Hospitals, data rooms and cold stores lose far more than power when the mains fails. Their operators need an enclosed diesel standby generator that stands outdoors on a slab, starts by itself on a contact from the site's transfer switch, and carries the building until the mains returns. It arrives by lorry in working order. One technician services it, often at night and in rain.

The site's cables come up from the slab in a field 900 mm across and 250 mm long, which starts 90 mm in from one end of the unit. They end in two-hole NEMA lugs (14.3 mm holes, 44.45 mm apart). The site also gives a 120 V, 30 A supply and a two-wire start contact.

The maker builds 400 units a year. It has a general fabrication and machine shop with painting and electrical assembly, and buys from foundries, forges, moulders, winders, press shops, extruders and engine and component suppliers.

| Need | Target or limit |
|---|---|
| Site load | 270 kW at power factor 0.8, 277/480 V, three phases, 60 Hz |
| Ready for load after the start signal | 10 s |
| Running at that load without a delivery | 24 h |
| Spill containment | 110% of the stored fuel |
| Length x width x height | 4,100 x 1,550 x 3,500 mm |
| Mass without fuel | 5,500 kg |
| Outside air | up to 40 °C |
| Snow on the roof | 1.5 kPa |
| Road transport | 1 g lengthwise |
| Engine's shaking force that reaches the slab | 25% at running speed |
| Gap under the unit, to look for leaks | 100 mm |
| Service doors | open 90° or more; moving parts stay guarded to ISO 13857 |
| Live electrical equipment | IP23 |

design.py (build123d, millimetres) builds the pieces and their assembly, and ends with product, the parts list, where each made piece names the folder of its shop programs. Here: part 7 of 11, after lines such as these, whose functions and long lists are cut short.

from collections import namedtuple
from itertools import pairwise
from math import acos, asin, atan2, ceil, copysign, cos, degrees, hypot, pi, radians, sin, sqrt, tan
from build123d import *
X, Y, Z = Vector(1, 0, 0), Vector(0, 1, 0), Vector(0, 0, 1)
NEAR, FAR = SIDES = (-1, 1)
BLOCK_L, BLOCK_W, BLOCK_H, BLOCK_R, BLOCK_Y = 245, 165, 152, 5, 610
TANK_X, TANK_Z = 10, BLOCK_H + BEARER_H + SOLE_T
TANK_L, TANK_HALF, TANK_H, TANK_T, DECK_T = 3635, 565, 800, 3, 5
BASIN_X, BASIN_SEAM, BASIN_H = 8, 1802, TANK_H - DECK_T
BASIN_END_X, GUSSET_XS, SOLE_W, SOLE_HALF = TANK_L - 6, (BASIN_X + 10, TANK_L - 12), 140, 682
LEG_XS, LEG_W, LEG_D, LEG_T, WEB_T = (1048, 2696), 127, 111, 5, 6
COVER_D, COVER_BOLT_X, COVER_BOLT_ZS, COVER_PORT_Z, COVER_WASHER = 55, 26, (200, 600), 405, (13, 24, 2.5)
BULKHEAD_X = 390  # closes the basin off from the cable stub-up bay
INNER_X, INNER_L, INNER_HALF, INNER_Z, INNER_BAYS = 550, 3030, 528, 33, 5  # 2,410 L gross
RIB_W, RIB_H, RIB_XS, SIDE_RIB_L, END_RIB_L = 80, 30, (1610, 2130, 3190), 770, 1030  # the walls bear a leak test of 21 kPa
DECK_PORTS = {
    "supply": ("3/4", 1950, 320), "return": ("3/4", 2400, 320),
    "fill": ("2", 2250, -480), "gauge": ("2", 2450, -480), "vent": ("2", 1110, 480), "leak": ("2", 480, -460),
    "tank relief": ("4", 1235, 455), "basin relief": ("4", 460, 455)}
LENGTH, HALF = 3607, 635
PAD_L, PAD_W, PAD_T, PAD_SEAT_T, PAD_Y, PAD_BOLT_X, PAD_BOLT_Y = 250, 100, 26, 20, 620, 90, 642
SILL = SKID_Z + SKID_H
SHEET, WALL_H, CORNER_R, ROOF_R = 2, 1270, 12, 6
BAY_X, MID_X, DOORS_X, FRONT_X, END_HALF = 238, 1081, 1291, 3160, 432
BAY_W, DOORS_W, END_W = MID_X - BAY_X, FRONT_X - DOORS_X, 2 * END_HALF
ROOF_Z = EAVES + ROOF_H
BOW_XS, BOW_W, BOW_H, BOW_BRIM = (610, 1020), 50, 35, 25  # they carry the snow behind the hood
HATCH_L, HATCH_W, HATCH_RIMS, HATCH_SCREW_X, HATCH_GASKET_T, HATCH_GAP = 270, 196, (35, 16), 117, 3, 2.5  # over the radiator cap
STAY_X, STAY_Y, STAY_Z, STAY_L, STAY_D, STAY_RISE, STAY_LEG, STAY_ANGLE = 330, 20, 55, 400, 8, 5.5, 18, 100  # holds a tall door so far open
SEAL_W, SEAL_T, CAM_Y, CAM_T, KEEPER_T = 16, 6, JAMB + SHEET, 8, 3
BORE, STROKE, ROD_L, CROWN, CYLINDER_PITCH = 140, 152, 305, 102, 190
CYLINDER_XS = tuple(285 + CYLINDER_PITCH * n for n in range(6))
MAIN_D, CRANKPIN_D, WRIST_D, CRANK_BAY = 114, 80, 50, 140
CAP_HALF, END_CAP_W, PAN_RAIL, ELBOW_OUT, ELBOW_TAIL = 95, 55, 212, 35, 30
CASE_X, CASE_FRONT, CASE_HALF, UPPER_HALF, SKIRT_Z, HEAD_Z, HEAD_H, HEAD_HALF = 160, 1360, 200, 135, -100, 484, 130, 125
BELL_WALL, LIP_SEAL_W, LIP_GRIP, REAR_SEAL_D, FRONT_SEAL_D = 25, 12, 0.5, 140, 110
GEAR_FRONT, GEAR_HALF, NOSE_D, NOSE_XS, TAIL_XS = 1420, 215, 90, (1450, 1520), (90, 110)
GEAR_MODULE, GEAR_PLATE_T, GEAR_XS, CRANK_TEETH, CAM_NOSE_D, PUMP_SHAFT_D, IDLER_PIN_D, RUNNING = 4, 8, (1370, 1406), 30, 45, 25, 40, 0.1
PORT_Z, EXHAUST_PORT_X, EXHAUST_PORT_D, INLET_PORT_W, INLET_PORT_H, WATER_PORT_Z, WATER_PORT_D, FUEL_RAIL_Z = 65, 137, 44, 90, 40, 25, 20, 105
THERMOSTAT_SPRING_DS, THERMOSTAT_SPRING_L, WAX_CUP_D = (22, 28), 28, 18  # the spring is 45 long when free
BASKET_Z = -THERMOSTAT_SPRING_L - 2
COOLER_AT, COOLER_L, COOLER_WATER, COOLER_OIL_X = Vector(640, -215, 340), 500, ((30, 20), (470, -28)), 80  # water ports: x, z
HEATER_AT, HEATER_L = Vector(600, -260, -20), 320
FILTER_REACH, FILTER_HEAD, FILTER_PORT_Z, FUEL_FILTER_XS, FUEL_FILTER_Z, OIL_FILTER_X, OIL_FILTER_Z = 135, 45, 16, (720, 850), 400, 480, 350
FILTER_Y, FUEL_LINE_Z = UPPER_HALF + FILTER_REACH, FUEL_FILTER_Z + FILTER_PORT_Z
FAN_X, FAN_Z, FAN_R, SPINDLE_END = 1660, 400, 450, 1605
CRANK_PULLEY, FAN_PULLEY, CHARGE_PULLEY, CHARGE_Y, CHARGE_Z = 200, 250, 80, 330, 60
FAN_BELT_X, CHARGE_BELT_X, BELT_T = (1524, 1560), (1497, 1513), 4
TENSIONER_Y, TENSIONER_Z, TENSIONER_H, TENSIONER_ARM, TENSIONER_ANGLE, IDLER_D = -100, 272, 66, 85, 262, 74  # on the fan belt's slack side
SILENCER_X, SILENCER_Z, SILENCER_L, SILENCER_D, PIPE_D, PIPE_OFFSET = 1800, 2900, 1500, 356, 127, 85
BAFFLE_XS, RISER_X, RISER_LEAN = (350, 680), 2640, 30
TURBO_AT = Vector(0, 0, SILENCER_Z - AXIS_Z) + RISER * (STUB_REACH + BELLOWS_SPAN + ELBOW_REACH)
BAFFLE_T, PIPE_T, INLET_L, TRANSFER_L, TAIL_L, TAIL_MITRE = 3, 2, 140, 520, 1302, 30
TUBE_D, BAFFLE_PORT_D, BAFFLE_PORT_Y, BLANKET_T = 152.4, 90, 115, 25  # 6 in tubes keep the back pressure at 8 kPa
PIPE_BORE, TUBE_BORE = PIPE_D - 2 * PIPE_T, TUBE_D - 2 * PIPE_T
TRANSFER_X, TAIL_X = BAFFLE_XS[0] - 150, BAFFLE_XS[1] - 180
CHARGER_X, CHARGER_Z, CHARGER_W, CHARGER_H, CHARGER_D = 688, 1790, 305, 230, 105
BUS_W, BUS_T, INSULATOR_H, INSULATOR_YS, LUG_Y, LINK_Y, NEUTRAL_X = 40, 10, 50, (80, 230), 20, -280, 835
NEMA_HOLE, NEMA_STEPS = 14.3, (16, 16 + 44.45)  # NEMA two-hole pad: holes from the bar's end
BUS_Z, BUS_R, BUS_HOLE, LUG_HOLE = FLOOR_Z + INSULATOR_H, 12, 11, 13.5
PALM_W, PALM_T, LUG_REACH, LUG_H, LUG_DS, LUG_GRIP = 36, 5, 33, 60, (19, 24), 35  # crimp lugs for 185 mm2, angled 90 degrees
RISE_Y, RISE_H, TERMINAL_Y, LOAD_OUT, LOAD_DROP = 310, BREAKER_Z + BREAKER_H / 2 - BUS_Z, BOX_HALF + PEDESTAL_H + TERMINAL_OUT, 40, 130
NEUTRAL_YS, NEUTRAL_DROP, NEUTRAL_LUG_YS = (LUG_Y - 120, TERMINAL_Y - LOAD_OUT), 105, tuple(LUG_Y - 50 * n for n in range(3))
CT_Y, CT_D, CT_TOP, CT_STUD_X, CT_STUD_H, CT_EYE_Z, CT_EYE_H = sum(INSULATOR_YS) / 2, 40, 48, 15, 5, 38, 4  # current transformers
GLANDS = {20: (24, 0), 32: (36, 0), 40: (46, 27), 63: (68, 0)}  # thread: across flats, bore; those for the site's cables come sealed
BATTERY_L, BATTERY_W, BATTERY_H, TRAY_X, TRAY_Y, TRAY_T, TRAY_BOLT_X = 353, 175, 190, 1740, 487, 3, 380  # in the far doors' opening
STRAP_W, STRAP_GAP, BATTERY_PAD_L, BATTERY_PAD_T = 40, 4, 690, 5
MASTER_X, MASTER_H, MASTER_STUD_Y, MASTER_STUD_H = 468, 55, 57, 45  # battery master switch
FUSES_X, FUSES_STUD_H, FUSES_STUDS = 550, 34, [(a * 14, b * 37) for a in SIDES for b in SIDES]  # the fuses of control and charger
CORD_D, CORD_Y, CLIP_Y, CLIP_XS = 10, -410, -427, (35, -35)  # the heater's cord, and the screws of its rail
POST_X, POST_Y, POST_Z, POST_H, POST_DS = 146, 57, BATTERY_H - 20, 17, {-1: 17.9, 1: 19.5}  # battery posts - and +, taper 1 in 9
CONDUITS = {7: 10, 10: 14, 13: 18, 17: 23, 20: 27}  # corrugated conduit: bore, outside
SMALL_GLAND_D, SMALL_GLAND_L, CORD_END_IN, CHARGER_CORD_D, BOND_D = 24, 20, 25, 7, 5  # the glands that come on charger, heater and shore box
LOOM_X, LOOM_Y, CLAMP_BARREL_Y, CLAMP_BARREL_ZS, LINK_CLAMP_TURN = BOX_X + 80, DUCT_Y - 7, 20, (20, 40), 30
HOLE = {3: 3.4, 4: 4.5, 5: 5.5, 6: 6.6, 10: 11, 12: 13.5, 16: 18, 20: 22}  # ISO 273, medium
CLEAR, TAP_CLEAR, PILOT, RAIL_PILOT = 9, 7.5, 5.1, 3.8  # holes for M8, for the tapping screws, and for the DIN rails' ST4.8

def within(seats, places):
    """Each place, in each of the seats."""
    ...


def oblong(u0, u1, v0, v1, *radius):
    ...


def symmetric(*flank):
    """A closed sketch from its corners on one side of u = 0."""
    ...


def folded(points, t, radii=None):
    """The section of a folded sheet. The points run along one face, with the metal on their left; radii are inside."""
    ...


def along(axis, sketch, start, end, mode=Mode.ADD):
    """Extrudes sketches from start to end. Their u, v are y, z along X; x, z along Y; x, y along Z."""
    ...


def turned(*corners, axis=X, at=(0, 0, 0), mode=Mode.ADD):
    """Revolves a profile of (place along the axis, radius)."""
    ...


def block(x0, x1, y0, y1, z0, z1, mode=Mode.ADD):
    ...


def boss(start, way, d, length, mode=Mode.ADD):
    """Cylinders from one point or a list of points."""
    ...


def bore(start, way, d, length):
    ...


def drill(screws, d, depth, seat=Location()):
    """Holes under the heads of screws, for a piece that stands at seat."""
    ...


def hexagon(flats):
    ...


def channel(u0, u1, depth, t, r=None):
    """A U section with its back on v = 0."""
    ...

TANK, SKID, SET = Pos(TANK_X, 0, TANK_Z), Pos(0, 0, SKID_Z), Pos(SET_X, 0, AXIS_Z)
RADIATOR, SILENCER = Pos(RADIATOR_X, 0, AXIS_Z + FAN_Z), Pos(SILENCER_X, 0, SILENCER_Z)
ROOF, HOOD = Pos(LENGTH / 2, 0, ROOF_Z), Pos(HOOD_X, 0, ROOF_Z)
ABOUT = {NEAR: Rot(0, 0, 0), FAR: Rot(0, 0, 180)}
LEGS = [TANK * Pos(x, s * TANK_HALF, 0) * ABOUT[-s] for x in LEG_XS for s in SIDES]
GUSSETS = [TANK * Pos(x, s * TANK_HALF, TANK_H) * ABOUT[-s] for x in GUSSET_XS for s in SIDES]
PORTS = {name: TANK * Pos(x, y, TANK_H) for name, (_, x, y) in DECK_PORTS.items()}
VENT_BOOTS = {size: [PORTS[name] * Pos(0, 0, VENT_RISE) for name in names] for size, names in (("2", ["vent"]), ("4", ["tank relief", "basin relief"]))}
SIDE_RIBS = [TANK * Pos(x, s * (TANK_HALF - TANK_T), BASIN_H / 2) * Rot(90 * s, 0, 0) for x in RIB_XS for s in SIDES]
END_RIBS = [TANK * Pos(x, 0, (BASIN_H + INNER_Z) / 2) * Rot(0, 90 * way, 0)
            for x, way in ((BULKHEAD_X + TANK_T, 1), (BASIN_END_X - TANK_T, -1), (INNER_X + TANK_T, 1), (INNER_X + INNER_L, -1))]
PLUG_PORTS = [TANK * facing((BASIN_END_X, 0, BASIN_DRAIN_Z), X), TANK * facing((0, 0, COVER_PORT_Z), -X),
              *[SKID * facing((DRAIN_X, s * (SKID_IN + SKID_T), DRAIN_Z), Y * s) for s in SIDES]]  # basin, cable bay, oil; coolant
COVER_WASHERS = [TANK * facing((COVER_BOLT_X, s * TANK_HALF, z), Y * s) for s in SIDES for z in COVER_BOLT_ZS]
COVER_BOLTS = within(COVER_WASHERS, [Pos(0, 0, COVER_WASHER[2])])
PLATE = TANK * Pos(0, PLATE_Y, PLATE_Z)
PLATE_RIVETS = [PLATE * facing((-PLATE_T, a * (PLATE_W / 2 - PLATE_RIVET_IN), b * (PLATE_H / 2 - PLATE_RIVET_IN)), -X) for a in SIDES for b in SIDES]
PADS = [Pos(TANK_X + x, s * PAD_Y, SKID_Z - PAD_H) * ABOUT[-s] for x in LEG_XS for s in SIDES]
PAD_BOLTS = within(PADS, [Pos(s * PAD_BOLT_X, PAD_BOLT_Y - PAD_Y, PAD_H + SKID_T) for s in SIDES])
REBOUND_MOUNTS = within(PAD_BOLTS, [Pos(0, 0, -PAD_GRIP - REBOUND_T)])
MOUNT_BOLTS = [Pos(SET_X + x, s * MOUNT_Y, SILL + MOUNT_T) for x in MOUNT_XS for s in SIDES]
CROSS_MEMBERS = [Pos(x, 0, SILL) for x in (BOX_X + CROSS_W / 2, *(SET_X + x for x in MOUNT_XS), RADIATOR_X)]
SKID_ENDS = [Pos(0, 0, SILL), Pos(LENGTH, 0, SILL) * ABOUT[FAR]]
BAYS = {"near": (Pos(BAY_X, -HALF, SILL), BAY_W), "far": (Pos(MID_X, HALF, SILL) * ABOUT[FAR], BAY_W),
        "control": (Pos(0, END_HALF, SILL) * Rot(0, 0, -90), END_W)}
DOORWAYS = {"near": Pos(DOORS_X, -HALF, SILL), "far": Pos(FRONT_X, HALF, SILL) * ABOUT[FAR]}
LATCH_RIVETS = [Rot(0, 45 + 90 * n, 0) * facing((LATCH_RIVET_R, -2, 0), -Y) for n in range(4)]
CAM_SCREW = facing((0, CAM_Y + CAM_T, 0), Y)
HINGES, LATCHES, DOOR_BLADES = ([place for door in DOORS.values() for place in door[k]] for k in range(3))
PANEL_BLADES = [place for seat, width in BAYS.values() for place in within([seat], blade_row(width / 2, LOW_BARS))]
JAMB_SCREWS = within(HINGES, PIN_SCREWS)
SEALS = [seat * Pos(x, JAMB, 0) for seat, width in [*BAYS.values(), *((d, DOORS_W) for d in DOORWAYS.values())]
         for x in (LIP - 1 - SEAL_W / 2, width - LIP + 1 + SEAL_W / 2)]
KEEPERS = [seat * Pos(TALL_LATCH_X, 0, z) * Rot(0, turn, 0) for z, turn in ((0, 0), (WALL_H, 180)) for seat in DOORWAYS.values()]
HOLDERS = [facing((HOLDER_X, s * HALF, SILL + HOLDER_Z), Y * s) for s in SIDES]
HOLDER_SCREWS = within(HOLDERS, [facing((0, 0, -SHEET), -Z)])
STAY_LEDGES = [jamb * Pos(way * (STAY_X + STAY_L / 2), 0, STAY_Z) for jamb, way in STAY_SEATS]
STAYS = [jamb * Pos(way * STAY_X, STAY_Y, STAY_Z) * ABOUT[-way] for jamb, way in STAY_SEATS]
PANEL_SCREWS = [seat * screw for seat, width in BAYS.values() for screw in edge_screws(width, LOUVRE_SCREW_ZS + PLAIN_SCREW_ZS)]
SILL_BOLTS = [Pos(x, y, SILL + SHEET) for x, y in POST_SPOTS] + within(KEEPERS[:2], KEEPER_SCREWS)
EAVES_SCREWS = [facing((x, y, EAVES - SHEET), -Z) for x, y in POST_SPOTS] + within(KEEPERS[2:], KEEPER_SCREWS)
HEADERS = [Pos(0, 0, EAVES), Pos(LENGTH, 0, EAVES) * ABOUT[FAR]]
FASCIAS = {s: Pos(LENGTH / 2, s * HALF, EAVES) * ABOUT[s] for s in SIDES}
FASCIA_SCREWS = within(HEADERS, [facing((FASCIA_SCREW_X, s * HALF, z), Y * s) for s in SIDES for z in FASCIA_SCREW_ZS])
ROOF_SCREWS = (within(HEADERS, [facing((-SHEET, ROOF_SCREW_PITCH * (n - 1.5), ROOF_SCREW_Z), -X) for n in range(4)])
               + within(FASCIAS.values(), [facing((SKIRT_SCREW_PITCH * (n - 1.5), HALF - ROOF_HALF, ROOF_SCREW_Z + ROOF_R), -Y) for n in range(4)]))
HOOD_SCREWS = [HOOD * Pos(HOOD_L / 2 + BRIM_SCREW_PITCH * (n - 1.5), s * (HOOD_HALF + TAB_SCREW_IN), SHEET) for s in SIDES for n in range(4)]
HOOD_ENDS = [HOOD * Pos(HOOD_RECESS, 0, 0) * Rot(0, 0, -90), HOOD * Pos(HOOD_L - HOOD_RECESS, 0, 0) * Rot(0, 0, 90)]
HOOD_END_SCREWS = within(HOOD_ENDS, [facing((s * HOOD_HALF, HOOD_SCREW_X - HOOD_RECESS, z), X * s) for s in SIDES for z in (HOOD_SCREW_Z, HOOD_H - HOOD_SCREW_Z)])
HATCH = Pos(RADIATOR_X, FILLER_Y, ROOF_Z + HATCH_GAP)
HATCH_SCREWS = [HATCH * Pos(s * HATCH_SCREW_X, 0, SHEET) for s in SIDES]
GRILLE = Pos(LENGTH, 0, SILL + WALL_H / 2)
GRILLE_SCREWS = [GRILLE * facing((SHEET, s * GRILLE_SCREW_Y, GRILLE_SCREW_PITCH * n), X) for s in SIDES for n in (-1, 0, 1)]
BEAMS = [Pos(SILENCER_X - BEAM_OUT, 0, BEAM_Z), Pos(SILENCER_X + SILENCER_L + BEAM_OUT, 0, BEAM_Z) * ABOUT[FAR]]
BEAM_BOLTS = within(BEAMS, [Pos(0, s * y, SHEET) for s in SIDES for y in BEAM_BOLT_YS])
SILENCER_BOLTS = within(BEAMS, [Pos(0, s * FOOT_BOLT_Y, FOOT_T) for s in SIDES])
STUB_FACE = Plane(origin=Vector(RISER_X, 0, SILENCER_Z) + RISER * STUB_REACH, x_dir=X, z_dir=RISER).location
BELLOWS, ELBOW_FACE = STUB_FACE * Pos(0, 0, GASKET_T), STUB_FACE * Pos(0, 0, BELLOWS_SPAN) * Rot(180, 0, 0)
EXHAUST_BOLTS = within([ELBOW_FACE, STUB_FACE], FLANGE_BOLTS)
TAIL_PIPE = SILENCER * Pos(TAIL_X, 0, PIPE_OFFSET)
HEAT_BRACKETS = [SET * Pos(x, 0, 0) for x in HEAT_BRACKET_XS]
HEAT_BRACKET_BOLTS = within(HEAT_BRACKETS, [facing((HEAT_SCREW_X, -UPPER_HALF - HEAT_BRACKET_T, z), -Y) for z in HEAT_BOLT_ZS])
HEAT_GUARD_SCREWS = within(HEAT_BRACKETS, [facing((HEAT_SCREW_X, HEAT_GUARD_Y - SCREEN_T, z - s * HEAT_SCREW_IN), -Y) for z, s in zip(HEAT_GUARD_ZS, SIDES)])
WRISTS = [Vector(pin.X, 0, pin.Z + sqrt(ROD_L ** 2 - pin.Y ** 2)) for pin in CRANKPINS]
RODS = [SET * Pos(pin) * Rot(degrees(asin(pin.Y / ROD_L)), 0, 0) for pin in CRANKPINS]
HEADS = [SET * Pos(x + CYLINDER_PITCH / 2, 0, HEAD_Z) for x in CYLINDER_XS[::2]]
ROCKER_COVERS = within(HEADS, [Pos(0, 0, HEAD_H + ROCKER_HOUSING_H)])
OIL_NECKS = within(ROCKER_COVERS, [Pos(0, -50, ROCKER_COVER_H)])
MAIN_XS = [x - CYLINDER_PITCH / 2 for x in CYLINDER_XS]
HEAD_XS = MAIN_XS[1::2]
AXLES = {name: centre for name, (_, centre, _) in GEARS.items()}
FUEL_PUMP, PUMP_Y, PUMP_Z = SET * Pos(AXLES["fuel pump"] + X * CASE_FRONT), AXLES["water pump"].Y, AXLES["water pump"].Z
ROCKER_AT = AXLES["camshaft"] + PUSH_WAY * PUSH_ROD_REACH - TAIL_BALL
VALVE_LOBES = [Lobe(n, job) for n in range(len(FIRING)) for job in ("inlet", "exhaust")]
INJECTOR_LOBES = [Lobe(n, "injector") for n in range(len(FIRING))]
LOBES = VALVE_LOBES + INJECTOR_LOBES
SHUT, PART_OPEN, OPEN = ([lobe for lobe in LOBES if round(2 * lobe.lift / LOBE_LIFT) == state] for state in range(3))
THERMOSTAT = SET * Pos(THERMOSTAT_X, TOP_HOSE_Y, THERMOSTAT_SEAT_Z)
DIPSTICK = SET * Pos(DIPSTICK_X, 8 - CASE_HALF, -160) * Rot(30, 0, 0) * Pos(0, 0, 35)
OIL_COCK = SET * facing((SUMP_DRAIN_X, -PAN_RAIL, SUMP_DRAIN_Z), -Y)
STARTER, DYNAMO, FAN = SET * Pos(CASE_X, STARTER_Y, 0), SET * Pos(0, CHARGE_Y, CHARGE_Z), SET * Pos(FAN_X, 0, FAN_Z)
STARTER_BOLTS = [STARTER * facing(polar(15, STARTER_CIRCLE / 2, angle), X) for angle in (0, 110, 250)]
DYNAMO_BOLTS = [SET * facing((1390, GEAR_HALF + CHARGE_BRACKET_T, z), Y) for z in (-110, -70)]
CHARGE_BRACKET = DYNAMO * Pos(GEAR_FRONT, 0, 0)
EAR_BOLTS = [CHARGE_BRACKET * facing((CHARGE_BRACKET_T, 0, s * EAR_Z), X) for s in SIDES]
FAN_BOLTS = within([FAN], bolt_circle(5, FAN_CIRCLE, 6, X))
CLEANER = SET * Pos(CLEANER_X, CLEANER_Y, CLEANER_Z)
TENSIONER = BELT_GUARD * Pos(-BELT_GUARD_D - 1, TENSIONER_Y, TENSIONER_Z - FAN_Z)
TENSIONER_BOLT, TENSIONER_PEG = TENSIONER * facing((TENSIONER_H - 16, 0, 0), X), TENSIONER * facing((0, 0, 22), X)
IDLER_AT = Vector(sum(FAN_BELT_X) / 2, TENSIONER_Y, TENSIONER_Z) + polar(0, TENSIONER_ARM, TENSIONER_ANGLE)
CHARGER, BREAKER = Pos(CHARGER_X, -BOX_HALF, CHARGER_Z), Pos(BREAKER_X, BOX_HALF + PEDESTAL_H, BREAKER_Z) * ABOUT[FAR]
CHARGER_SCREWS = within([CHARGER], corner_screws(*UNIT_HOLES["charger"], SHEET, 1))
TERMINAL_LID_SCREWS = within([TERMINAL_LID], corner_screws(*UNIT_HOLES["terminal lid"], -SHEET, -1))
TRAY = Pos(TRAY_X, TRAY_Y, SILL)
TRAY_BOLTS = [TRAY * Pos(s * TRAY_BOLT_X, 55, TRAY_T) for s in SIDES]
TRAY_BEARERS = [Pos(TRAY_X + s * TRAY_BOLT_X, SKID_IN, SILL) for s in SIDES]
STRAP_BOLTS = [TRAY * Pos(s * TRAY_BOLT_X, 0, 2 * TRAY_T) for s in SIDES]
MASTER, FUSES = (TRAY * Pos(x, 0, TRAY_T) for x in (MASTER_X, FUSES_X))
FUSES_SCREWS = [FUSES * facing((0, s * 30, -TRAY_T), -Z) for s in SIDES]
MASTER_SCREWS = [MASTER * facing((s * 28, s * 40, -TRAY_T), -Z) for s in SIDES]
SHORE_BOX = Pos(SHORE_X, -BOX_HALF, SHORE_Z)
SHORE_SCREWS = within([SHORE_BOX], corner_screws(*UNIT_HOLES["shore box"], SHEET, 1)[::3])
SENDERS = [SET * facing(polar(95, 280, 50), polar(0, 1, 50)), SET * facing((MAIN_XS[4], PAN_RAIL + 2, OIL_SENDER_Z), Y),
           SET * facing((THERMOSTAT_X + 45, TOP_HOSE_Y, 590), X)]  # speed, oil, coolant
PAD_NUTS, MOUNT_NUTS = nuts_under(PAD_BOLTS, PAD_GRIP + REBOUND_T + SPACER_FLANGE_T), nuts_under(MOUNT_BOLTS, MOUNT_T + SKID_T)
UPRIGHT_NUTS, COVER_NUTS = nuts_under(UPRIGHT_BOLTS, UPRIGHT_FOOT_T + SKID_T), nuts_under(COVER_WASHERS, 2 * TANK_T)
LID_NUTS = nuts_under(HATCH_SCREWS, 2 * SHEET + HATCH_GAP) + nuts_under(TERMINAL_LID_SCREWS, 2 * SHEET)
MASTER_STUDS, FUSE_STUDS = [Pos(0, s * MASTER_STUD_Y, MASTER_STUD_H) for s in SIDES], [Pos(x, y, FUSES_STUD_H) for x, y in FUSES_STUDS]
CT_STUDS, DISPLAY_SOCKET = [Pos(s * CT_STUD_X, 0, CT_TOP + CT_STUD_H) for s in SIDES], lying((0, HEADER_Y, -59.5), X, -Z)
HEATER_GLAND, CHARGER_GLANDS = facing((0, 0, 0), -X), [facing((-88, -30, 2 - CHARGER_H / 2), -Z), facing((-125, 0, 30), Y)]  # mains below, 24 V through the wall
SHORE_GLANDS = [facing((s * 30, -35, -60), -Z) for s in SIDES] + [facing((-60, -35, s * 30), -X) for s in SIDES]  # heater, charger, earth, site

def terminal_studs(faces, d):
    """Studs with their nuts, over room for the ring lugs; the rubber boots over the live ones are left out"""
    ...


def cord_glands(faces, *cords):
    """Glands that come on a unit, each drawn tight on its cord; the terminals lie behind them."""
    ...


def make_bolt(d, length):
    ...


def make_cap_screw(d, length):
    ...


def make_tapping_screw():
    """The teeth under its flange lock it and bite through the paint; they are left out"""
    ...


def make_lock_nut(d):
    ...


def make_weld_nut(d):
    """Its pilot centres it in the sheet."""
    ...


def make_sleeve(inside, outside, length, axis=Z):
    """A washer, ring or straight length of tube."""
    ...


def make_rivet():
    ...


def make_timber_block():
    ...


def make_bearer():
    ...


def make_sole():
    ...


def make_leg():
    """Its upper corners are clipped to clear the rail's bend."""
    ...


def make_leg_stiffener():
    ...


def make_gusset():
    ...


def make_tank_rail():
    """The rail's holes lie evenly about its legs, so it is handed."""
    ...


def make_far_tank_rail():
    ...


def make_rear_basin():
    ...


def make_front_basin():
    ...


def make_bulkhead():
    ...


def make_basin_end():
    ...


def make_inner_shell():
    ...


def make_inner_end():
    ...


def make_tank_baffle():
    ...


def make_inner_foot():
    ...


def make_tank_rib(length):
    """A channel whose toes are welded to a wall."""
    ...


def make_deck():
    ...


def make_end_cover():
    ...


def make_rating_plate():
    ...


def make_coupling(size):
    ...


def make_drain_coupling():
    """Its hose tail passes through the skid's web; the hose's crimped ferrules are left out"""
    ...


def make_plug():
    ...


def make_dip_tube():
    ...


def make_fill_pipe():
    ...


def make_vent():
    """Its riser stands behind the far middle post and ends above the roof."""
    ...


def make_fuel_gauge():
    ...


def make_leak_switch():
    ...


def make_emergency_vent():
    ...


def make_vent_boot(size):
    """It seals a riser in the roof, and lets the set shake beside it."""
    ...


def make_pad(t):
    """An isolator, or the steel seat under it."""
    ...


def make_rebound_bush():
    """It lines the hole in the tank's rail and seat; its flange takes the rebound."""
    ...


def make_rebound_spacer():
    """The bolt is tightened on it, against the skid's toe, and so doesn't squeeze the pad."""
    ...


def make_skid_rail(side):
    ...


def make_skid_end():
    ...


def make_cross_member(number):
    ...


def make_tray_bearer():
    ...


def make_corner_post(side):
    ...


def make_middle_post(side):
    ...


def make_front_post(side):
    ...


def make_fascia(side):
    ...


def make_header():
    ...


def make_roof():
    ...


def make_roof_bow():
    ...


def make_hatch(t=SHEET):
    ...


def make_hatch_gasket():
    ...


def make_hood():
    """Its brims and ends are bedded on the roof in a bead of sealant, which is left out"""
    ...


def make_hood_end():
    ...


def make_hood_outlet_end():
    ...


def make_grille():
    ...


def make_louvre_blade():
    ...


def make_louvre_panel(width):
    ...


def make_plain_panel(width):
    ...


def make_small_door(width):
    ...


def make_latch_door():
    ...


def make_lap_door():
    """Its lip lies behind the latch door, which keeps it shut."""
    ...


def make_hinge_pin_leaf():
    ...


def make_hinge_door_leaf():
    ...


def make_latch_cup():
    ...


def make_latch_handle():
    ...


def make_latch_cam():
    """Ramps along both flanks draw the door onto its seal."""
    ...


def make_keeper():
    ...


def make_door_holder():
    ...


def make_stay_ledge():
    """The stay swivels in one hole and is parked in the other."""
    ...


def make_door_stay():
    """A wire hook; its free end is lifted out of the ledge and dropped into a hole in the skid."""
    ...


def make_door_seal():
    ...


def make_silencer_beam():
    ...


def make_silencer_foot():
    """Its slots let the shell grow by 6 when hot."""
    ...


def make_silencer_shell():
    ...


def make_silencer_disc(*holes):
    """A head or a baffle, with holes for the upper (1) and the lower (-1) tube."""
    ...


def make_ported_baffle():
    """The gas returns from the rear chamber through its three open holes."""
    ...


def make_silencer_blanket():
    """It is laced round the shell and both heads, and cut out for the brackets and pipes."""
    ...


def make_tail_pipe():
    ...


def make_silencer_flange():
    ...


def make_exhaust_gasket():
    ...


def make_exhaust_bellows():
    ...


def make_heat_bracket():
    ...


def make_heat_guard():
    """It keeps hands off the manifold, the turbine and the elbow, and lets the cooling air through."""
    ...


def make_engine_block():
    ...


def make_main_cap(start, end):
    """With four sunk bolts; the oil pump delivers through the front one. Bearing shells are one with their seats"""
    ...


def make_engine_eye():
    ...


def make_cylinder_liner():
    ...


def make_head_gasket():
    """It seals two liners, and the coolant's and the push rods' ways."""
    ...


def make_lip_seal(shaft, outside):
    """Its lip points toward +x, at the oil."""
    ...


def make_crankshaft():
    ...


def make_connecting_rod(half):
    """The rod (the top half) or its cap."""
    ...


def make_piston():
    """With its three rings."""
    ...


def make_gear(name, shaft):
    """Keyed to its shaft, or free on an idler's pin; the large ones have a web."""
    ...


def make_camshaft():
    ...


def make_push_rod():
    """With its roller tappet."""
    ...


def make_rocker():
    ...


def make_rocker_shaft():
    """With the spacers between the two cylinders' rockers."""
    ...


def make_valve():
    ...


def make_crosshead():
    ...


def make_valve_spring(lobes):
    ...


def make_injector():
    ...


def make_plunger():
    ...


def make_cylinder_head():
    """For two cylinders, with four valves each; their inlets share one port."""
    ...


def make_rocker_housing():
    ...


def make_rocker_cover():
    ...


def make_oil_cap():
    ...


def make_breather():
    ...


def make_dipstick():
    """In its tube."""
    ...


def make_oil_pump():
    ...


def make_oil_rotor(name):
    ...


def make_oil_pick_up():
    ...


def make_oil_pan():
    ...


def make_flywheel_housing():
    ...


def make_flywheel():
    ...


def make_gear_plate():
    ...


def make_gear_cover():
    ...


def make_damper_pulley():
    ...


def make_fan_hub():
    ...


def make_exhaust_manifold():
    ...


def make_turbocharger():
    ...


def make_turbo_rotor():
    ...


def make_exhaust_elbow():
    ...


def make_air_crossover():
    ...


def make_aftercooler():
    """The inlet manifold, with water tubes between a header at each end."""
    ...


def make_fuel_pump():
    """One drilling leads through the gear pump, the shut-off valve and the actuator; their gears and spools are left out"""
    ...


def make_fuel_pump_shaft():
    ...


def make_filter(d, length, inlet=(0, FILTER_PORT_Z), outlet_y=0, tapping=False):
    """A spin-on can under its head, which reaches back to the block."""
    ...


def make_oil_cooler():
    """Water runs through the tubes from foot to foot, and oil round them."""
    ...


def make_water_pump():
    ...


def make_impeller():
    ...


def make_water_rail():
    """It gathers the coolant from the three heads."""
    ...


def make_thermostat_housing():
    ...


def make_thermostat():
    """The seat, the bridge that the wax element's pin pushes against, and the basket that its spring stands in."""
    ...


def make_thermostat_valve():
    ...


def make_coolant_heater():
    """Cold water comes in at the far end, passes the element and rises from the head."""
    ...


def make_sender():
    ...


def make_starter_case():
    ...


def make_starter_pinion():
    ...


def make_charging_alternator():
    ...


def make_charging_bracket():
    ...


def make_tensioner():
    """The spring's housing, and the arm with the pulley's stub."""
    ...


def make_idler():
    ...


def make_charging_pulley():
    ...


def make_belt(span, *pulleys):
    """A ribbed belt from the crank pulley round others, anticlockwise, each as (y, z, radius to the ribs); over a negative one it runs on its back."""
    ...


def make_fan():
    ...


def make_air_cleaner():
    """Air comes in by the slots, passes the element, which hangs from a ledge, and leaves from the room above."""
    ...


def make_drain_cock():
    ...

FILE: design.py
def make_phase_bar():
    with BuildPart() as bar:
        along(X, folded([(0, 0), (RISE_Y, 0), (RISE_Y, RISE_H), (TERMINAL_Y + BUS_W / 2, RISE_H)], BUS_T, BUS_R), -BUS_W / 2, BUS_W / 2)
        bore([(0, y, 0) for y in INSULATOR_YS] + [(0, TERMINAL_Y, RISE_H)], Z, BUS_HOLE, BUS_T)
        bore((0, LUG_Y, 0), Z, LUG_HOLE, BUS_T)
    return bar.part


def make_neutral_bar():
    with BuildPart() as bar:
        along(X, folded([(NEUTRAL_YS[0], 0), (NEUTRAL_YS[1], 0), (NEUTRAL_YS[1], -NEUTRAL_DROP)], BUS_T, BUS_R), -BUS_W / 2, BUS_W / 2)
        bore([(0, y, 0) for y in INSULATOR_YS], Z, BUS_HOLE, BUS_T)
        bore([(0, y, 0) for y in NEUTRAL_LUG_YS], Z, LUG_HOLE, BUS_T)
        bore([(0, NEUTRAL_YS[1], step - NEUTRAL_DROP) for step in NEMA_STEPS], Y, NEMA_HOLE, BUS_T)  # NEMA pad, in line with the phases' pads
    return bar.part


def make_load_bar():
    with BuildPart() as bar:
        along(X, folded([(LOAD_OUT, -LOAD_DROP), (LOAD_OUT, 0), (-BUS_W / 2, 0)], BUS_T, BUS_R), -BUS_W / 2, BUS_W / 2)
        bore([(0, LOAD_OUT, step - LOAD_DROP) for step in NEMA_STEPS], -Y, NEMA_HOLE, BUS_T)  # NEMA pad
        bore((0, 0, 0), -Z, BUS_HOLE, BUS_T)
    return bar.part


def make_lead_lug(hole):
    """An angled crimp lug: its palm reaches toward +y, and its barrel stands upright."""
    (inside, outside), back, foot = LUG_DS, LUG_REACH + PALM_T / 2, LUG_H - LUG_GRIP - PALM_T
    with BuildPart() as lug:
        along(X, folded([(-PALM_W / 2, 0), (back, 0), (back, foot)], PALM_T), -outside / 2, outside / 2)
        along(Z, symmetric((PALM_W / 2, -PALM_W / 2, 10), (PALM_W / 2, outside, 5)), 0, PALM_T)
        boss((0, LUG_REACH, foot), Z, outside, LUG_H - foot)
        bore((0, LUG_REACH, LUG_H), -Z, inside, LUG_GRIP)
        bore((0, 0, 0), Z, hole, PALM_T)
    return lug.part


def make_insulator():
    with BuildPart() as insulator:
        turned((0, 0), (0, 18), (15, 18), (18, 24), (32, 24), (35, 18), (INSULATOR_H, 18), (INSULATOR_H, 0), axis=Z)
        bore([(0, 0, 0), (0, 0, INSULATOR_H - 18)], Z, 10, 18)
    return insulator.part


def make_current_transformer():
    with BuildPart() as transformer:
        along(Y, oblong(-33, 33, -38, CT_TOP, 8), -CT_D / 2, CT_D / 2)
        boss([stud.position for stud in CT_STUDS], -Z, 11, CT_STUD_H)
        terminal_studs(CT_STUDS, 5)  # the secondary's terminals
        block(-6, 6, CT_D / 2, CT_D / 2 + CT_EYE_H, CT_EYE_Z - 3, CT_EYE_Z + 3)  # an eye for a cable tie
        block(-3, 3, CT_D / 2, CT_D / 2 + CT_EYE_H / 2, CT_EYE_Z - 3, CT_EYE_Z + 3, Mode.SUBTRACT)
        block(-BUS_W / 2 - 0.5, BUS_W / 2 + 0.5, -CT_D / 2, CT_D / 2, -1, BUS_T, Mode.SUBTRACT)  # CT window for a bar 40 x 10
    return transformer.part


def make_battery_charger():
    x, z = CHARGER_W / 2, CHARGER_H / 2
    with BuildPart() as charger:
        block(2 - x, x - 2, -CHARGER_D + 12, 0, 2 - z, z - 2)
        along(Y, oblong(-x, x, -z, z, 3), -CHARGER_D, -CHARGER_D + 12)
        boss([(s * 110, -CHARGER_D, 32 - z) for s in SIDES], -Y, 10, 3)  # cover screws
        drill(CHARGER_SCREWS, 6, 16, CHARGER)
        cord_glands(CHARGER_GLANDS, CHARGER_CORD_D, CONDUITS[10])
    return charger.part


def battery_post(d, at, mode):
    turned((0, 0), (0, d / 2), (POST_H, (d - POST_H / 9) / 2), (POST_H, 0), axis=Z, at=at, mode=mode)


def make_battery():
    x, y = BATTERY_L / 2, BATTERY_W / 2
    with BuildPart() as battery:
        along(Z, oblong(-x, x, -y, y, 6), 0, BATTERY_H)
        fillet(battery.edges().group_by(Axis.Z)[0] + battery.edges().group_by(Axis.Z)[-1], 4)
        for s, d in POST_DS.items():
            block(s * (x - 60), s * x, 25, y, POST_Z, BATTERY_H, Mode.SUBTRACT)
            battery_post(d, (s * POST_X, POST_Y, POST_Z), Mode.ADD)
    return battery.part


def make_post_clamp(pole):
    with BuildPart() as clamp:
        along(Z, oblong(-15, 15, -26, 30, 8), 0, 15)
        boss((0, CLAMP_BARREL_Y, 0), Z, 17, CLAMP_BARREL_ZS[1])
        bore((0, CLAMP_BARREL_Y, CLAMP_BARREL_ZS[0]), Z, 12, CLAMP_BARREL_ZS[1])
        block(-1, 1, -26, 0, 0, 15, Mode.SUBTRACT)
        boss((-20, -18, 7.5), X, 6, 40)
        battery_post(POST_DS[pole], (0, 0, 0), Mode.SUBTRACT)
    return clamp.part


def make_gland(d):
    flats, opening = GLANDS[d]
    with BuildPart() as gland:
        along(Z, hexagon(flats), 0, d / 5)
        turned((-12, 0), (-12, d / 2), (d / 5, d / 2), (d / 5, flats / 2 - 0.5), (15 + 0.3 * d, flats / 2 - 0.5), (15 + d / 2, flats / 2 - d / 8),
               (15 + d / 2, 0), axis=Z)
        bore((0, 0, -12), Z, opening or d - 10, (27 if opening else 24) + d / 2)
    return gland.part


def make_shore_box():
    with BuildPart() as box:
        along(Y, oblong(-60, 60, -60, 60, 8), -70, 0)
        cord_glands(SHORE_GLANDS, CORD_D, CHARGER_CORD_D, BOND_D, 0)  # the site's gland comes sealed
        drill(SHORE_SCREWS, 6, 16, SHORE_BOX)
    return box.part


def make_master_switch():
    with BuildPart() as switch:
        along(Z, oblong(-40, 40, -75, 75, 15), 0, 28)
        boss((0, 0, 0), Z, 66, MASTER_H)
        boss([stud.position for stud in MASTER_STUDS], -Z, 24, MASTER_STUD_H)
        terminal_studs(MASTER_STUDS, 10)
        bore((0, 0, MASTER_H), -Z, 16 + RUNNING, 25)
        drill(MASTER_SCREWS, 6, 16, MASTER)
    return switch.part


def make_master_knob():
    with BuildPart() as knob:
        turned((RUNNING - 25, 0), (RUNNING - 25, 8), (RUNNING, 8), (RUNNING, 28), (6, 28), (6, 0), axis=Z)
        along(Z, oblong(-7, 7, -32, 32, 6), 2, 26)
    return knob.part

def make_fuse_block():
    with BuildPart() as fuses:
        along(Z, oblong(-28, 28, -50, 50, 6), 0, 22)
        along(Z, oblong(-26, 26, -24, 24, 4), 22, 40)  # cover
        boss([stud.position for stud in FUSE_STUDS], -Z, 16, FUSES_STUD_H)
        terminal_studs(FUSE_STUDS, 5)
        drill(FUSES_SCREWS, 6, 16, FUSES)
    return fuses.part


def make_battery_tray():
    half = BATTERY_W / 2 + TRAY_T + 0.5
    with BuildPart() as tray:
        along(X, channel(-half, half, 40, TRAY_T), -TRAY_BOLT_X - 20, FUSES_X + 35)
        drill(MASTER_SCREWS + FUSES_SCREWS, HOLE[6], TRAY_T, TRAY)
        drill(TRAY_BOLTS + STRAP_BOLTS, CLEAR, 2 * TRAY_T, TRAY)
    return tray.part


def make_battery_strap():
    end, toe, top = BATTERY_L + TRAY_T + 0.25, TRAY_BOLT_X + 15, BATTERY_H + STRAP_GAP + TRAY_T
    with BuildPart() as strap:
        along(Y, folded([(toe, TRAY_T), (end, TRAY_T), (end, top), (-end, top), (-end, TRAY_T), (-toe, TRAY_T)], TRAY_T), -STRAP_W / 2, STRAP_W / 2)
        bore([(s * TRAY_BOLT_X, 0, 0) for s in SIDES], Z, CLEAR, TRAY_T)
    return strap.part


def make_battery_pad():
    """The hold-down squeezes it onto both batteries."""
    with BuildPart() as pad:
        block(-BATTERY_PAD_L / 2, BATTERY_PAD_L / 2, -STRAP_W / 2, STRAP_W / 2, -BATTERY_PAD_T, 0)
    return pad.part


if __name__ == "__main__":
    tapping, rivet, m4, m6 = make_tapping_screw(), make_rivet(), make_cap_screw(4, 6), make_bolt(6, 12)
    m8, m10, m12 = make_bolt(8, 12), make_bolt(10, 25), make_bolt(12, 25)

    def each(places, piece):
        return [place * piece for place in places]

    def on_shaft(x):
        return SET * Pos(x, 0, 0)

    def on_axle(name):
        return SET * Pos(AXLES[name])

    def ports(size):
        return [PORTS[name] for name, port in DECK_PORTS.items() if port[0] == size]

    inner_bays = [TANK * Pos(INNER_X + INNER_L * n / INNER_BAYS, 0, INNER_Z) for n in range(INNER_BAYS + 1)]
    deck = TANK * Pos(0, 0, TANK_H)

    assembly = Compound(children=[
        *each([Pos(TANK_X + x, s * BLOCK_Y, 0) for x in LEG_XS for s in SIDES], make_timber_block()),  # Timber block
        *each([Pos(TANK_X + x, 0, BLOCK_H) for x in LEG_XS], make_bearer()),  # Bearer
        *each([TANK * Pos(x, 0, 0) for x in LEG_XS], make_sole()),  # Sole plate
        TANK * make_rear_basin(),  # Rear basin-1
        TANK * Pos(BASIN_SEAM, 0, 0) * make_front_basin(),  # Front basin-1
        TANK * Pos(BULKHEAD_X, 0, 0) * make_bulkhead(),  # Bulkhead-1
        TANK * Pos(BASIN_END_X, 0, 0) * make_basin_end(),  # Basin end-1
        inner_bays[0] * make_inner_shell(),  # Inner tank shell-1
        *each(inner_bays[::INNER_BAYS], make_inner_end()),  # Inner tank end
        *each(inner_bays[1:-1], make_tank_baffle()),  # Tank baffle
        *each(within(inner_bays[1:-1], [Pos(0, 0, -INNER_Z)]), make_inner_foot()),  # Inner tank support
        deck * make_deck(),  # Tank deck-1
        *each(SIDE_RIBS, make_tank_rib(SIDE_RIB_L)),  # Side rib
        *each(END_RIBS, make_tank_rib(END_RIB_L)),  # End rib
        *each(LEGS, make_leg()),  # Tank stanchion
        *each(within(LEGS, [Pos(0, 0, TANK_H / 2)]), make_leg_stiffener()),  # Stanchion stiffener
        deck * make_tank_rail(),  # Near tank rail-1
        deck * make_far_tank_rail(),  # Far tank rail-1
        *each(GUSSETS, make_gusset()),  # Rail gusset
        TANK * make_end_cover(),  # End cover-1
        *each(COVER_NUTS, make_weld_nut(12)),  # Cover weld nut
        *each(COVER_WASHERS, make_sleeve(*COVER_WASHER)),  # Cover washer
        *each(COVER_BOLTS, m12),  # Cover bolt
        PLATE * make_rating_plate(),  # Rating plate-1
        *each(PLATE_RIVETS, rivet),  # Plate rivet
        *each(ports("3/4") + PLUG_PORTS[:2], make_coupling("3/4")),  # Small coupling
        *each(PLUG_PORTS[2:], make_drain_coupling()),  # Drain coupling
        *each(ports("2"), make_coupling("2")),  # Medium coupling
        *each(ports("4"), make_coupling("4")),  # Large coupling
        *each(PLUG_PORTS, make_plug()),  # Pipe plug
        *each(ports("3/4"), make_dip_tube()),  # Dip tube
        PORTS["fill"] * make_fill_pipe(),  # Fuel fill-1
        PORTS["gauge"] * make_fuel_gauge(),  # Fuel gauge-1
        PORTS["vent"] * make_vent(),  # Tank vent-1
        PORTS["leak"] * make_leak_switch(),  # Leak switch-1
        *each(ports("4"), make_emergency_vent()),  # Emergency vent
        *each(VENT_BOOTS["2"], make_vent_boot("2")),  # Vent grommet
        *each(VENT_BOOTS["4"], make_vent_boot("4")),  # Relief grommet

        *each(PADS, make_pad(PAD_SEAT_T)),  # Isolator seat
        *each(within(PADS, [Pos(0, 0, PAD_SEAT_T)]), make_pad(PAD_T)),  # Isolator pad
        *each(REBOUND_MOUNTS, make_rebound_bush()),  # Rebound bush
        *each(REBOUND_MOUNTS, make_rebound_spacer()),  # Rebound spacer
        *each(PAD_BOLTS, make_bolt(16, 100)),  # Pad bolt
        *each(PAD_NUTS, make_lock_nut(16)),  # Pad nut
        SKID * make_skid_rail(NEAR),  # Near skid rail-1
        SKID * make_skid_rail(FAR),  # Far skid rail-1
        *each(SKID_ENDS, make_skid_end()),  # Skid end
        CROSS_MEMBERS[0] * make_cross_member(0),  # Rear cross member-1
        CROSS_MEMBERS[1] * make_cross_member(1),  # Alternator cross member-1
        CROSS_MEMBERS[2] * make_cross_member(2),  # Middle cross member-1
        CROSS_MEMBERS[3] * make_cross_member(3),  # Engine cross member-1
        CROSS_MEMBERS[4] * make_cross_member(4),  # Radiator cross member-1
        *each(TRAY_BEARERS, make_tray_bearer()),  # Tray bearer
        *each(MOUNT_BOLTS, make_bolt(20, 50)),  # Mount bolt
        *each(MOUNT_NUTS, make_lock_nut(20)),  # Mount nut

        Pos(0, -HALF, SILL) * make_corner_post(NEAR),  # Near corner post-1
        Pos(0, HALF, SILL) * make_corner_post(FAR),  # Far corner post-1
        Pos(MID_X, -HALF, SILL) * make_middle_post(NEAR),  # Near middle post-1
        Pos(MID_X, HALF, SILL) * make_middle_post(FAR),  # Far middle post-1
        Pos(LENGTH, -HALF, SILL) * make_front_post(NEAR),  # Near front post-1
        Pos(LENGTH, HALF, SILL) * make_front_post(FAR),  # Far front post-1
        FASCIAS[NEAR] * make_fascia(NEAR),  # Near fascia-1
        FASCIAS[FAR] * make_fascia(FAR),  # Far fascia-1
        *each(HEADERS, make_header()),  # End fascia
        ROOF * make_roof(),  # Roof-1
        *each([Pos(x, 0, ROOF_Z - SHEET) for x in BOW_XS], make_roof_bow()),  # Roof bow
        HATCH * make_hatch(),  # Filler hatch-1
        HATCH * Pos(0, 0, -HATCH_GAP) * make_hatch_gasket(),  # Hatch gasket-1
        HOOD * make_hood(),  # Silencer hood-1
        HOOD_ENDS[0] * make_hood_end(),  # Hood end-1
        HOOD_ENDS[1] * make_hood_outlet_end(),  # Hood outlet end-1
        GRILLE * make_grille(),  # Radiator grille-1
        *each([BAYS["near"][0], BAYS["far"][0]], make_louvre_panel(BAY_W)),  # Side louvre panel
        BAYS["control"][0] * make_louvre_panel(END_W),  # End louvre panel-1
        *each([BAYS["near"][0], BAYS["far"][0]], make_plain_panel(BAY_W)),  # Side panel
        BAYS["control"][0] * make_plain_panel(END_W),  # End panel-1
        *each(DOORWAYS.values(), make_latch_door()),  # Latch door
        *each(DOORWAYS.values(), make_lap_door()),  # Lap door
        *each([BAYS["near"][0], BAYS["far"][0]], make_small_door(BAY_W)),  # Side door
        BAYS["control"][0] * make_small_door(END_W),  # Control door-1
        *each(DOOR_BLADES + PANEL_BLADES, make_louvre_blade()),  # Louvre slat
        *each(HINGES, make_hinge_pin_leaf()),  # Hinge pin leaf
        *each(HINGES, make_hinge_door_leaf()),  # Hinge door leaf
        *each(JAMB_SCREWS, m4),  # Jamb screw
        *each(LATCHES, make_latch_cup()),  # Latch cup
        *each(LATCHES, make_latch_handle()),  # Latch handle
        *each(within(LATCHES, [Pos(0, CAM_Y, 0)]), make_latch_cam()),  # Latch tongue
        *each(within(LATCHES, [CAM_SCREW]), m6),  # Tongue screw
        *each(within(LATCHES, LATCH_RIVETS), rivet),  # Latch rivet
        *each(KEEPERS, make_keeper()),  # Latch keeper
        *each(HOLDERS, make_door_holder()),  # Door holder
        *each(HOLDER_SCREWS, make_cap_screw(5, 10)),  # Holder screw
        *each(STAY_LEDGES, make_stay_ledge()),  # Stay ledge
        *each(STAYS, make_door_stay()),  # Door stay
        *each(within(STAYS, [Pos(0, 0, 3 - STAY_LEG)]), make_sleeve(STAY_D, 16, 1.5)),  # Stay clip
        *each(SEALS, make_door_seal()),  # Door seal
        *each(SILL_BOLTS, m8),  # Sill bolt
        *each(EAVES_SCREWS, tapping),  # Eaves screw
        *each(FASCIA_SCREWS, tapping),  # Fascia screw
        *each(ROOF_SCREWS, tapping),  # Roof screw
        *each(HOOD_SCREWS + HOOD_END_SCREWS, tapping),  # Hood screw
        *each(HATCH_SCREWS + TERMINAL_LID_SCREWS, make_bolt(6, 16)),  # Lid screw
        *each(LID_NUTS, make_weld_nut(6)),  # Lid weld nut
        *each(PANEL_SCREWS + GRILLE_SCREWS, tapping),  # Panel screw

        *each(BEAMS, make_silencer_beam()),  # Silencer beam
        *each(BEAM_BOLTS, m8),  # Beam bolt
        *each(BEAMS, make_silencer_foot()),  # Silencer bracket
        *each(SILENCER_BOLTS, make_bolt(8, 16)),  # Silencer bolt
        SILENCER * make_silencer_shell(),  # Silencer shell-1
        SILENCER * make_silencer_disc(),  # Silencer rear head-1
        SILENCER * Pos(SILENCER_L - BAFFLE_T, 0, 0) * make_silencer_disc(1),  # Silencer front head-1
        SILENCER * Pos(BAFFLE_XS[0], 0, 0) * make_ported_baffle(),  # Ported baffle-1
        SILENCER * Pos(BAFFLE_XS[1], 0, 0) * make_silencer_disc(1, -1),  # Silencer baffle-1
        SILENCER * make_silencer_blanket(),  # Silencer blanket-1
        SILENCER * Pos(TRANSFER_X, 0, -PIPE_OFFSET) * make_sleeve(TUBE_BORE, TUBE_D, TRANSFER_L, X),  # Transfer tube-1
        TAIL_PIPE * make_tail_pipe(),  # Tail pipe-1
        STUB_FACE * make_sleeve(PIPE_BORE, PIPE_D, INLET_L, -Z),  # Silencer inlet-1
        STUB_FACE * make_silencer_flange(),  # Silencer flange-1
        *each([ELBOW_FACE, STUB_FACE], make_exhaust_gasket()),  # Exhaust gasket
        BELLOWS * make_exhaust_bellows(),  # Exhaust bellows-1
        *each(EXHAUST_BOLTS, make_bolt(12, 30)),  # Exhaust bolt
        *each(HEAT_BRACKETS, make_heat_bracket()),  # Heat guard bracket
        *each(HEAT_BRACKET_BOLTS, make_bolt(8, 16)),  # Heat bracket bolt
        SET * make_heat_guard(),  # Heat guard-1
        *each(HEAT_GUARD_SCREWS, m6),  # Heat guard screw

        SET * make_engine_block(),  # Engine block-1
        *each([on_shaft(x) for x in CYLINDER_XS], make_cylinder_liner()),  # Cylinder liner
        SET * make_crankshaft(),  # Crankshaft-1
        on_shaft(CASE_X - BELL_WALL) * make_lip_seal(MAIN_D - RUNNING, REAR_SEAL_D),  # Rear crank seal-1
        on_shaft(GEAR_FRONT + LIP_SEAL_W) * ABOUT[FAR] * make_lip_seal(NOSE_D, FRONT_SEAL_D),  # Front crank seal-1
        SET * make_main_cap(CASE_X, CASE_X + END_CAP_W),  # Rear main cap-1
        *each([on_shaft(x) for x in CYLINDER_XS[:-1]], make_main_cap(CRANK_BAY / 2, CYLINDER_PITCH - CRANK_BAY / 2)),  # Main cap
        SET * make_main_cap(CASE_FRONT - END_CAP_W, CASE_FRONT),  # Front main cap-1
        *each(RODS, make_connecting_rod(Keep.TOP)),  # Connecting rod
        *each(RODS, make_connecting_rod(Keep.BOTTOM)),  # Rod cap
        *each([SET * Pos(wrist - X * 60) for wrist in WRISTS], make_sleeve(24, WRIST_D - RUNNING, 120, X)),  # Piston pin
        *each([SET * Pos(wrist) for wrist in WRISTS], make_piston()),  # Piston
        *each(HEADS, make_head_gasket()),  # Head gasket
        *each(HEADS, make_cylinder_head()),  # Cylinder head
        *each([SET * Pos(x - 1, 0, HEAD_Z + FUEL_RAIL_Z) for x in MAIN_XS[2::2]], make_sleeve(8, 20, 2, X)),  # Fuel crossover
        *each(HEADS, make_rocker_housing()),  # Rocker housing
        *each([head * ABOUT[-s] * Pos(CYLINDER_PITCH - 6, 0, HEAD_H + 55) for head, s in zip(HEADS[::2], SIDES)], make_engine_eye()),  # Engine lifting eye
        *each(ROCKER_COVERS, make_rocker_cover()),  # Rocker cover
        *each(OIL_NECKS[1:], make_oil_cap()),  # Oil filler cap
        OIL_NECKS[0] * make_breather(),  # Crankcase breather-1
        on_axle("camshaft") * make_camshaft(),  # Camshaft-1
        *each([lobe.push_rod for lobe in LOBES], make_push_rod()),  # Push rod
        *each([lobe.rocker for lobe in LOBES], make_rocker()),  # Rocker
        *each([on_shaft(x) * Pos(ROCKER_AT) for x in HEAD_XS], make_rocker_shaft()),  # Rocker shaft
        *each([lobe.worked for lobe in VALVE_LOBES], make_crosshead()),  # Crosshead
        *each([lobe.worked * stem for lobe in VALVE_LOBES for stem in lobe.stems], make_valve()),  # Poppet valve
        *each([SET * Pos(x, 0, HEAD_Z) for x in CYLINDER_XS], make_injector()),  # Injector
        *each([lobe.worked for lobe in INJECTOR_LOBES], make_plunger()),  # Injector plunger
        *each([seat for lobe in SHUT for seat in lobe.springs], make_valve_spring(SHUT)),  # Valve spring
        *each([seat for lobe in PART_OPEN for seat in lobe.springs], make_valve_spring(PART_OPEN)),  # Half-lift valve spring
        *each([seat for lobe in OPEN for seat in lobe.springs], make_valve_spring(OPEN)),  # Full-lift valve spring
        SET * make_gear_plate(),  # Gear plate-1
        SET * make_gear("crank", NOSE_D),  # Crank gear-1
        on_axle("cam idler") * make_gear("cam idler", IDLER_PIN_D),  # Cam idler gear-1
        on_axle("camshaft") * make_gear("camshaft", CAM_NOSE_D),  # Camshaft gear-1
        on_axle("fuel pump") * make_gear("fuel pump", PUMP_SHAFT_D),  # Fuel pump gear-1
        on_axle("pump idler") * make_gear("pump idler", IDLER_PIN_D),  # Pump idler gear-1
        on_axle("water pump") * make_gear("water pump", PUMP_SHAFT_D),  # Water pump gear-1
        on_axle("oil pump") * make_gear("oil pump", PUMP_SHAFT_D),  # Oil pump gear-1
        on_axle("fuel pump") * make_fuel_pump_shaft(),  # Fuel pump shaft-1
        on_axle("water pump") * make_impeller(),  # Impeller-1
        SET * make_oil_pump(),  # Oil pump-1
        on_axle("oil rotor") * make_oil_rotor("oil rotor"),  # Oil rotor-1
        on_axle("oil idler") * make_oil_rotor("oil idler"),  # Oil idler-1
        SET * make_oil_pick_up(),  # Oil suction pipe-1
        DIPSTICK * make_dipstick(),  # Dipstick-1
        SET * make_water_rail(),  # Water rail-1
        THERMOSTAT * make_thermostat(),  # Thermostat seat-1
        THERMOSTAT * make_thermostat_valve(),  # Thermostat valve-1
        THERMOSTAT * Pos(0, 0, BASKET_Z) * make_sleeve(*THERMOSTAT_SPRING_DS, THERMOSTAT_SPRING_L),  # Thermostat spring-1
        SET * Pos(TURBO_AT) * make_turbo_rotor(),  # Turbo rotor-1
        SET * make_oil_pan(),  # Oil pan-1
        OIL_COCK * make_drain_cock(),  # Oil drain cock-1
        SET * make_flywheel_housing(),  # Flywheel housing-1
        SET * make_flywheel(),  # Flywheel-1

        SET * make_gear_cover(),  # Gear cover-1
        SET * make_damper_pulley(),  # Damper pulley-1
        FAN * make_fan_hub(),  # Fan pulley-1
        SET * make_exhaust_manifold(),  # Exhaust manifold-1
        SET * Pos(TURBO_AT) * make_turbocharger(),  # Turbocharger-1
        SET * make_exhaust_elbow(),  # Exhaust elbow-1
        SET * make_air_crossover(),  # Air crossover-1
        SET * make_aftercooler(),  # Aftercooler-1
        FUEL_PUMP * make_fuel_pump(),  # Fuel pump-1
        *each([SET * Pos(x, FILTER_Y, FUEL_FILTER_Z) for x in FUEL_FILTER_XS], make_filter(95, 200)),  # Fuel filter
        SET * Pos(OIL_FILTER_X, -FILTER_Y, OIL_FILTER_Z) * ABOUT[FAR] * make_filter(120, 290, (28, 10), -95, tapping=True),  # Oil filter-1
        SET * Pos(COOLER_AT) * make_oil_cooler(),  # Oil cooler-1
        SET * make_water_pump(),  # Water pump-1
        SET * make_thermostat_housing(),  # Thermostat housing-1
        SET * Pos(HEATER_AT) * make_coolant_heater(),  # Coolant heater-1
        *each(SENDERS, make_sender()),  # Engine sensor
        STARTER * make_starter_case(),  # Starter case-1
        STARTER * make_starter_pinion(),  # Starter pinion-1
        *each(STARTER_BOLTS + DYNAMO_BOLTS, make_cap_screw(10, 30)),  # Accessory screw
        DYNAMO * make_charging_alternator(),  # Charging alternator-1
        DYNAMO * make_charging_pulley(),  # Charging pulley-1
        CHARGE_BRACKET * make_charging_bracket(),  # Charging bracket-1
        *each(EAR_BOLTS, m10),  # Ear bolt
        TENSIONER * make_tensioner(),  # Belt tensioner-1
        SET * Pos(IDLER_AT) * make_idler(),  # Tensioner pulley-1
        TENSIONER_BOLT * make_cap_screw(10, 70),  # Tensioner screw-1
        SET * make_belt(FAN_BELT_X, (0, FAN_Z, FAN_PULLEY / 2), (IDLER_AT.Y, IDLER_AT.Z, -IDLER_D / 2 - BELT_T)),  # Fan belt-1
        SET * make_belt(CHARGE_BELT_X, (CHARGE_Y, CHARGE_Z, CHARGE_PULLEY / 2)),  # Charging belt-1
        FAN * make_fan(),  # Fan-1
        *each(FAN_BOLTS, m10),  # Fan bolt
        CLEANER * make_air_cleaner(),  # Air cleaner-1
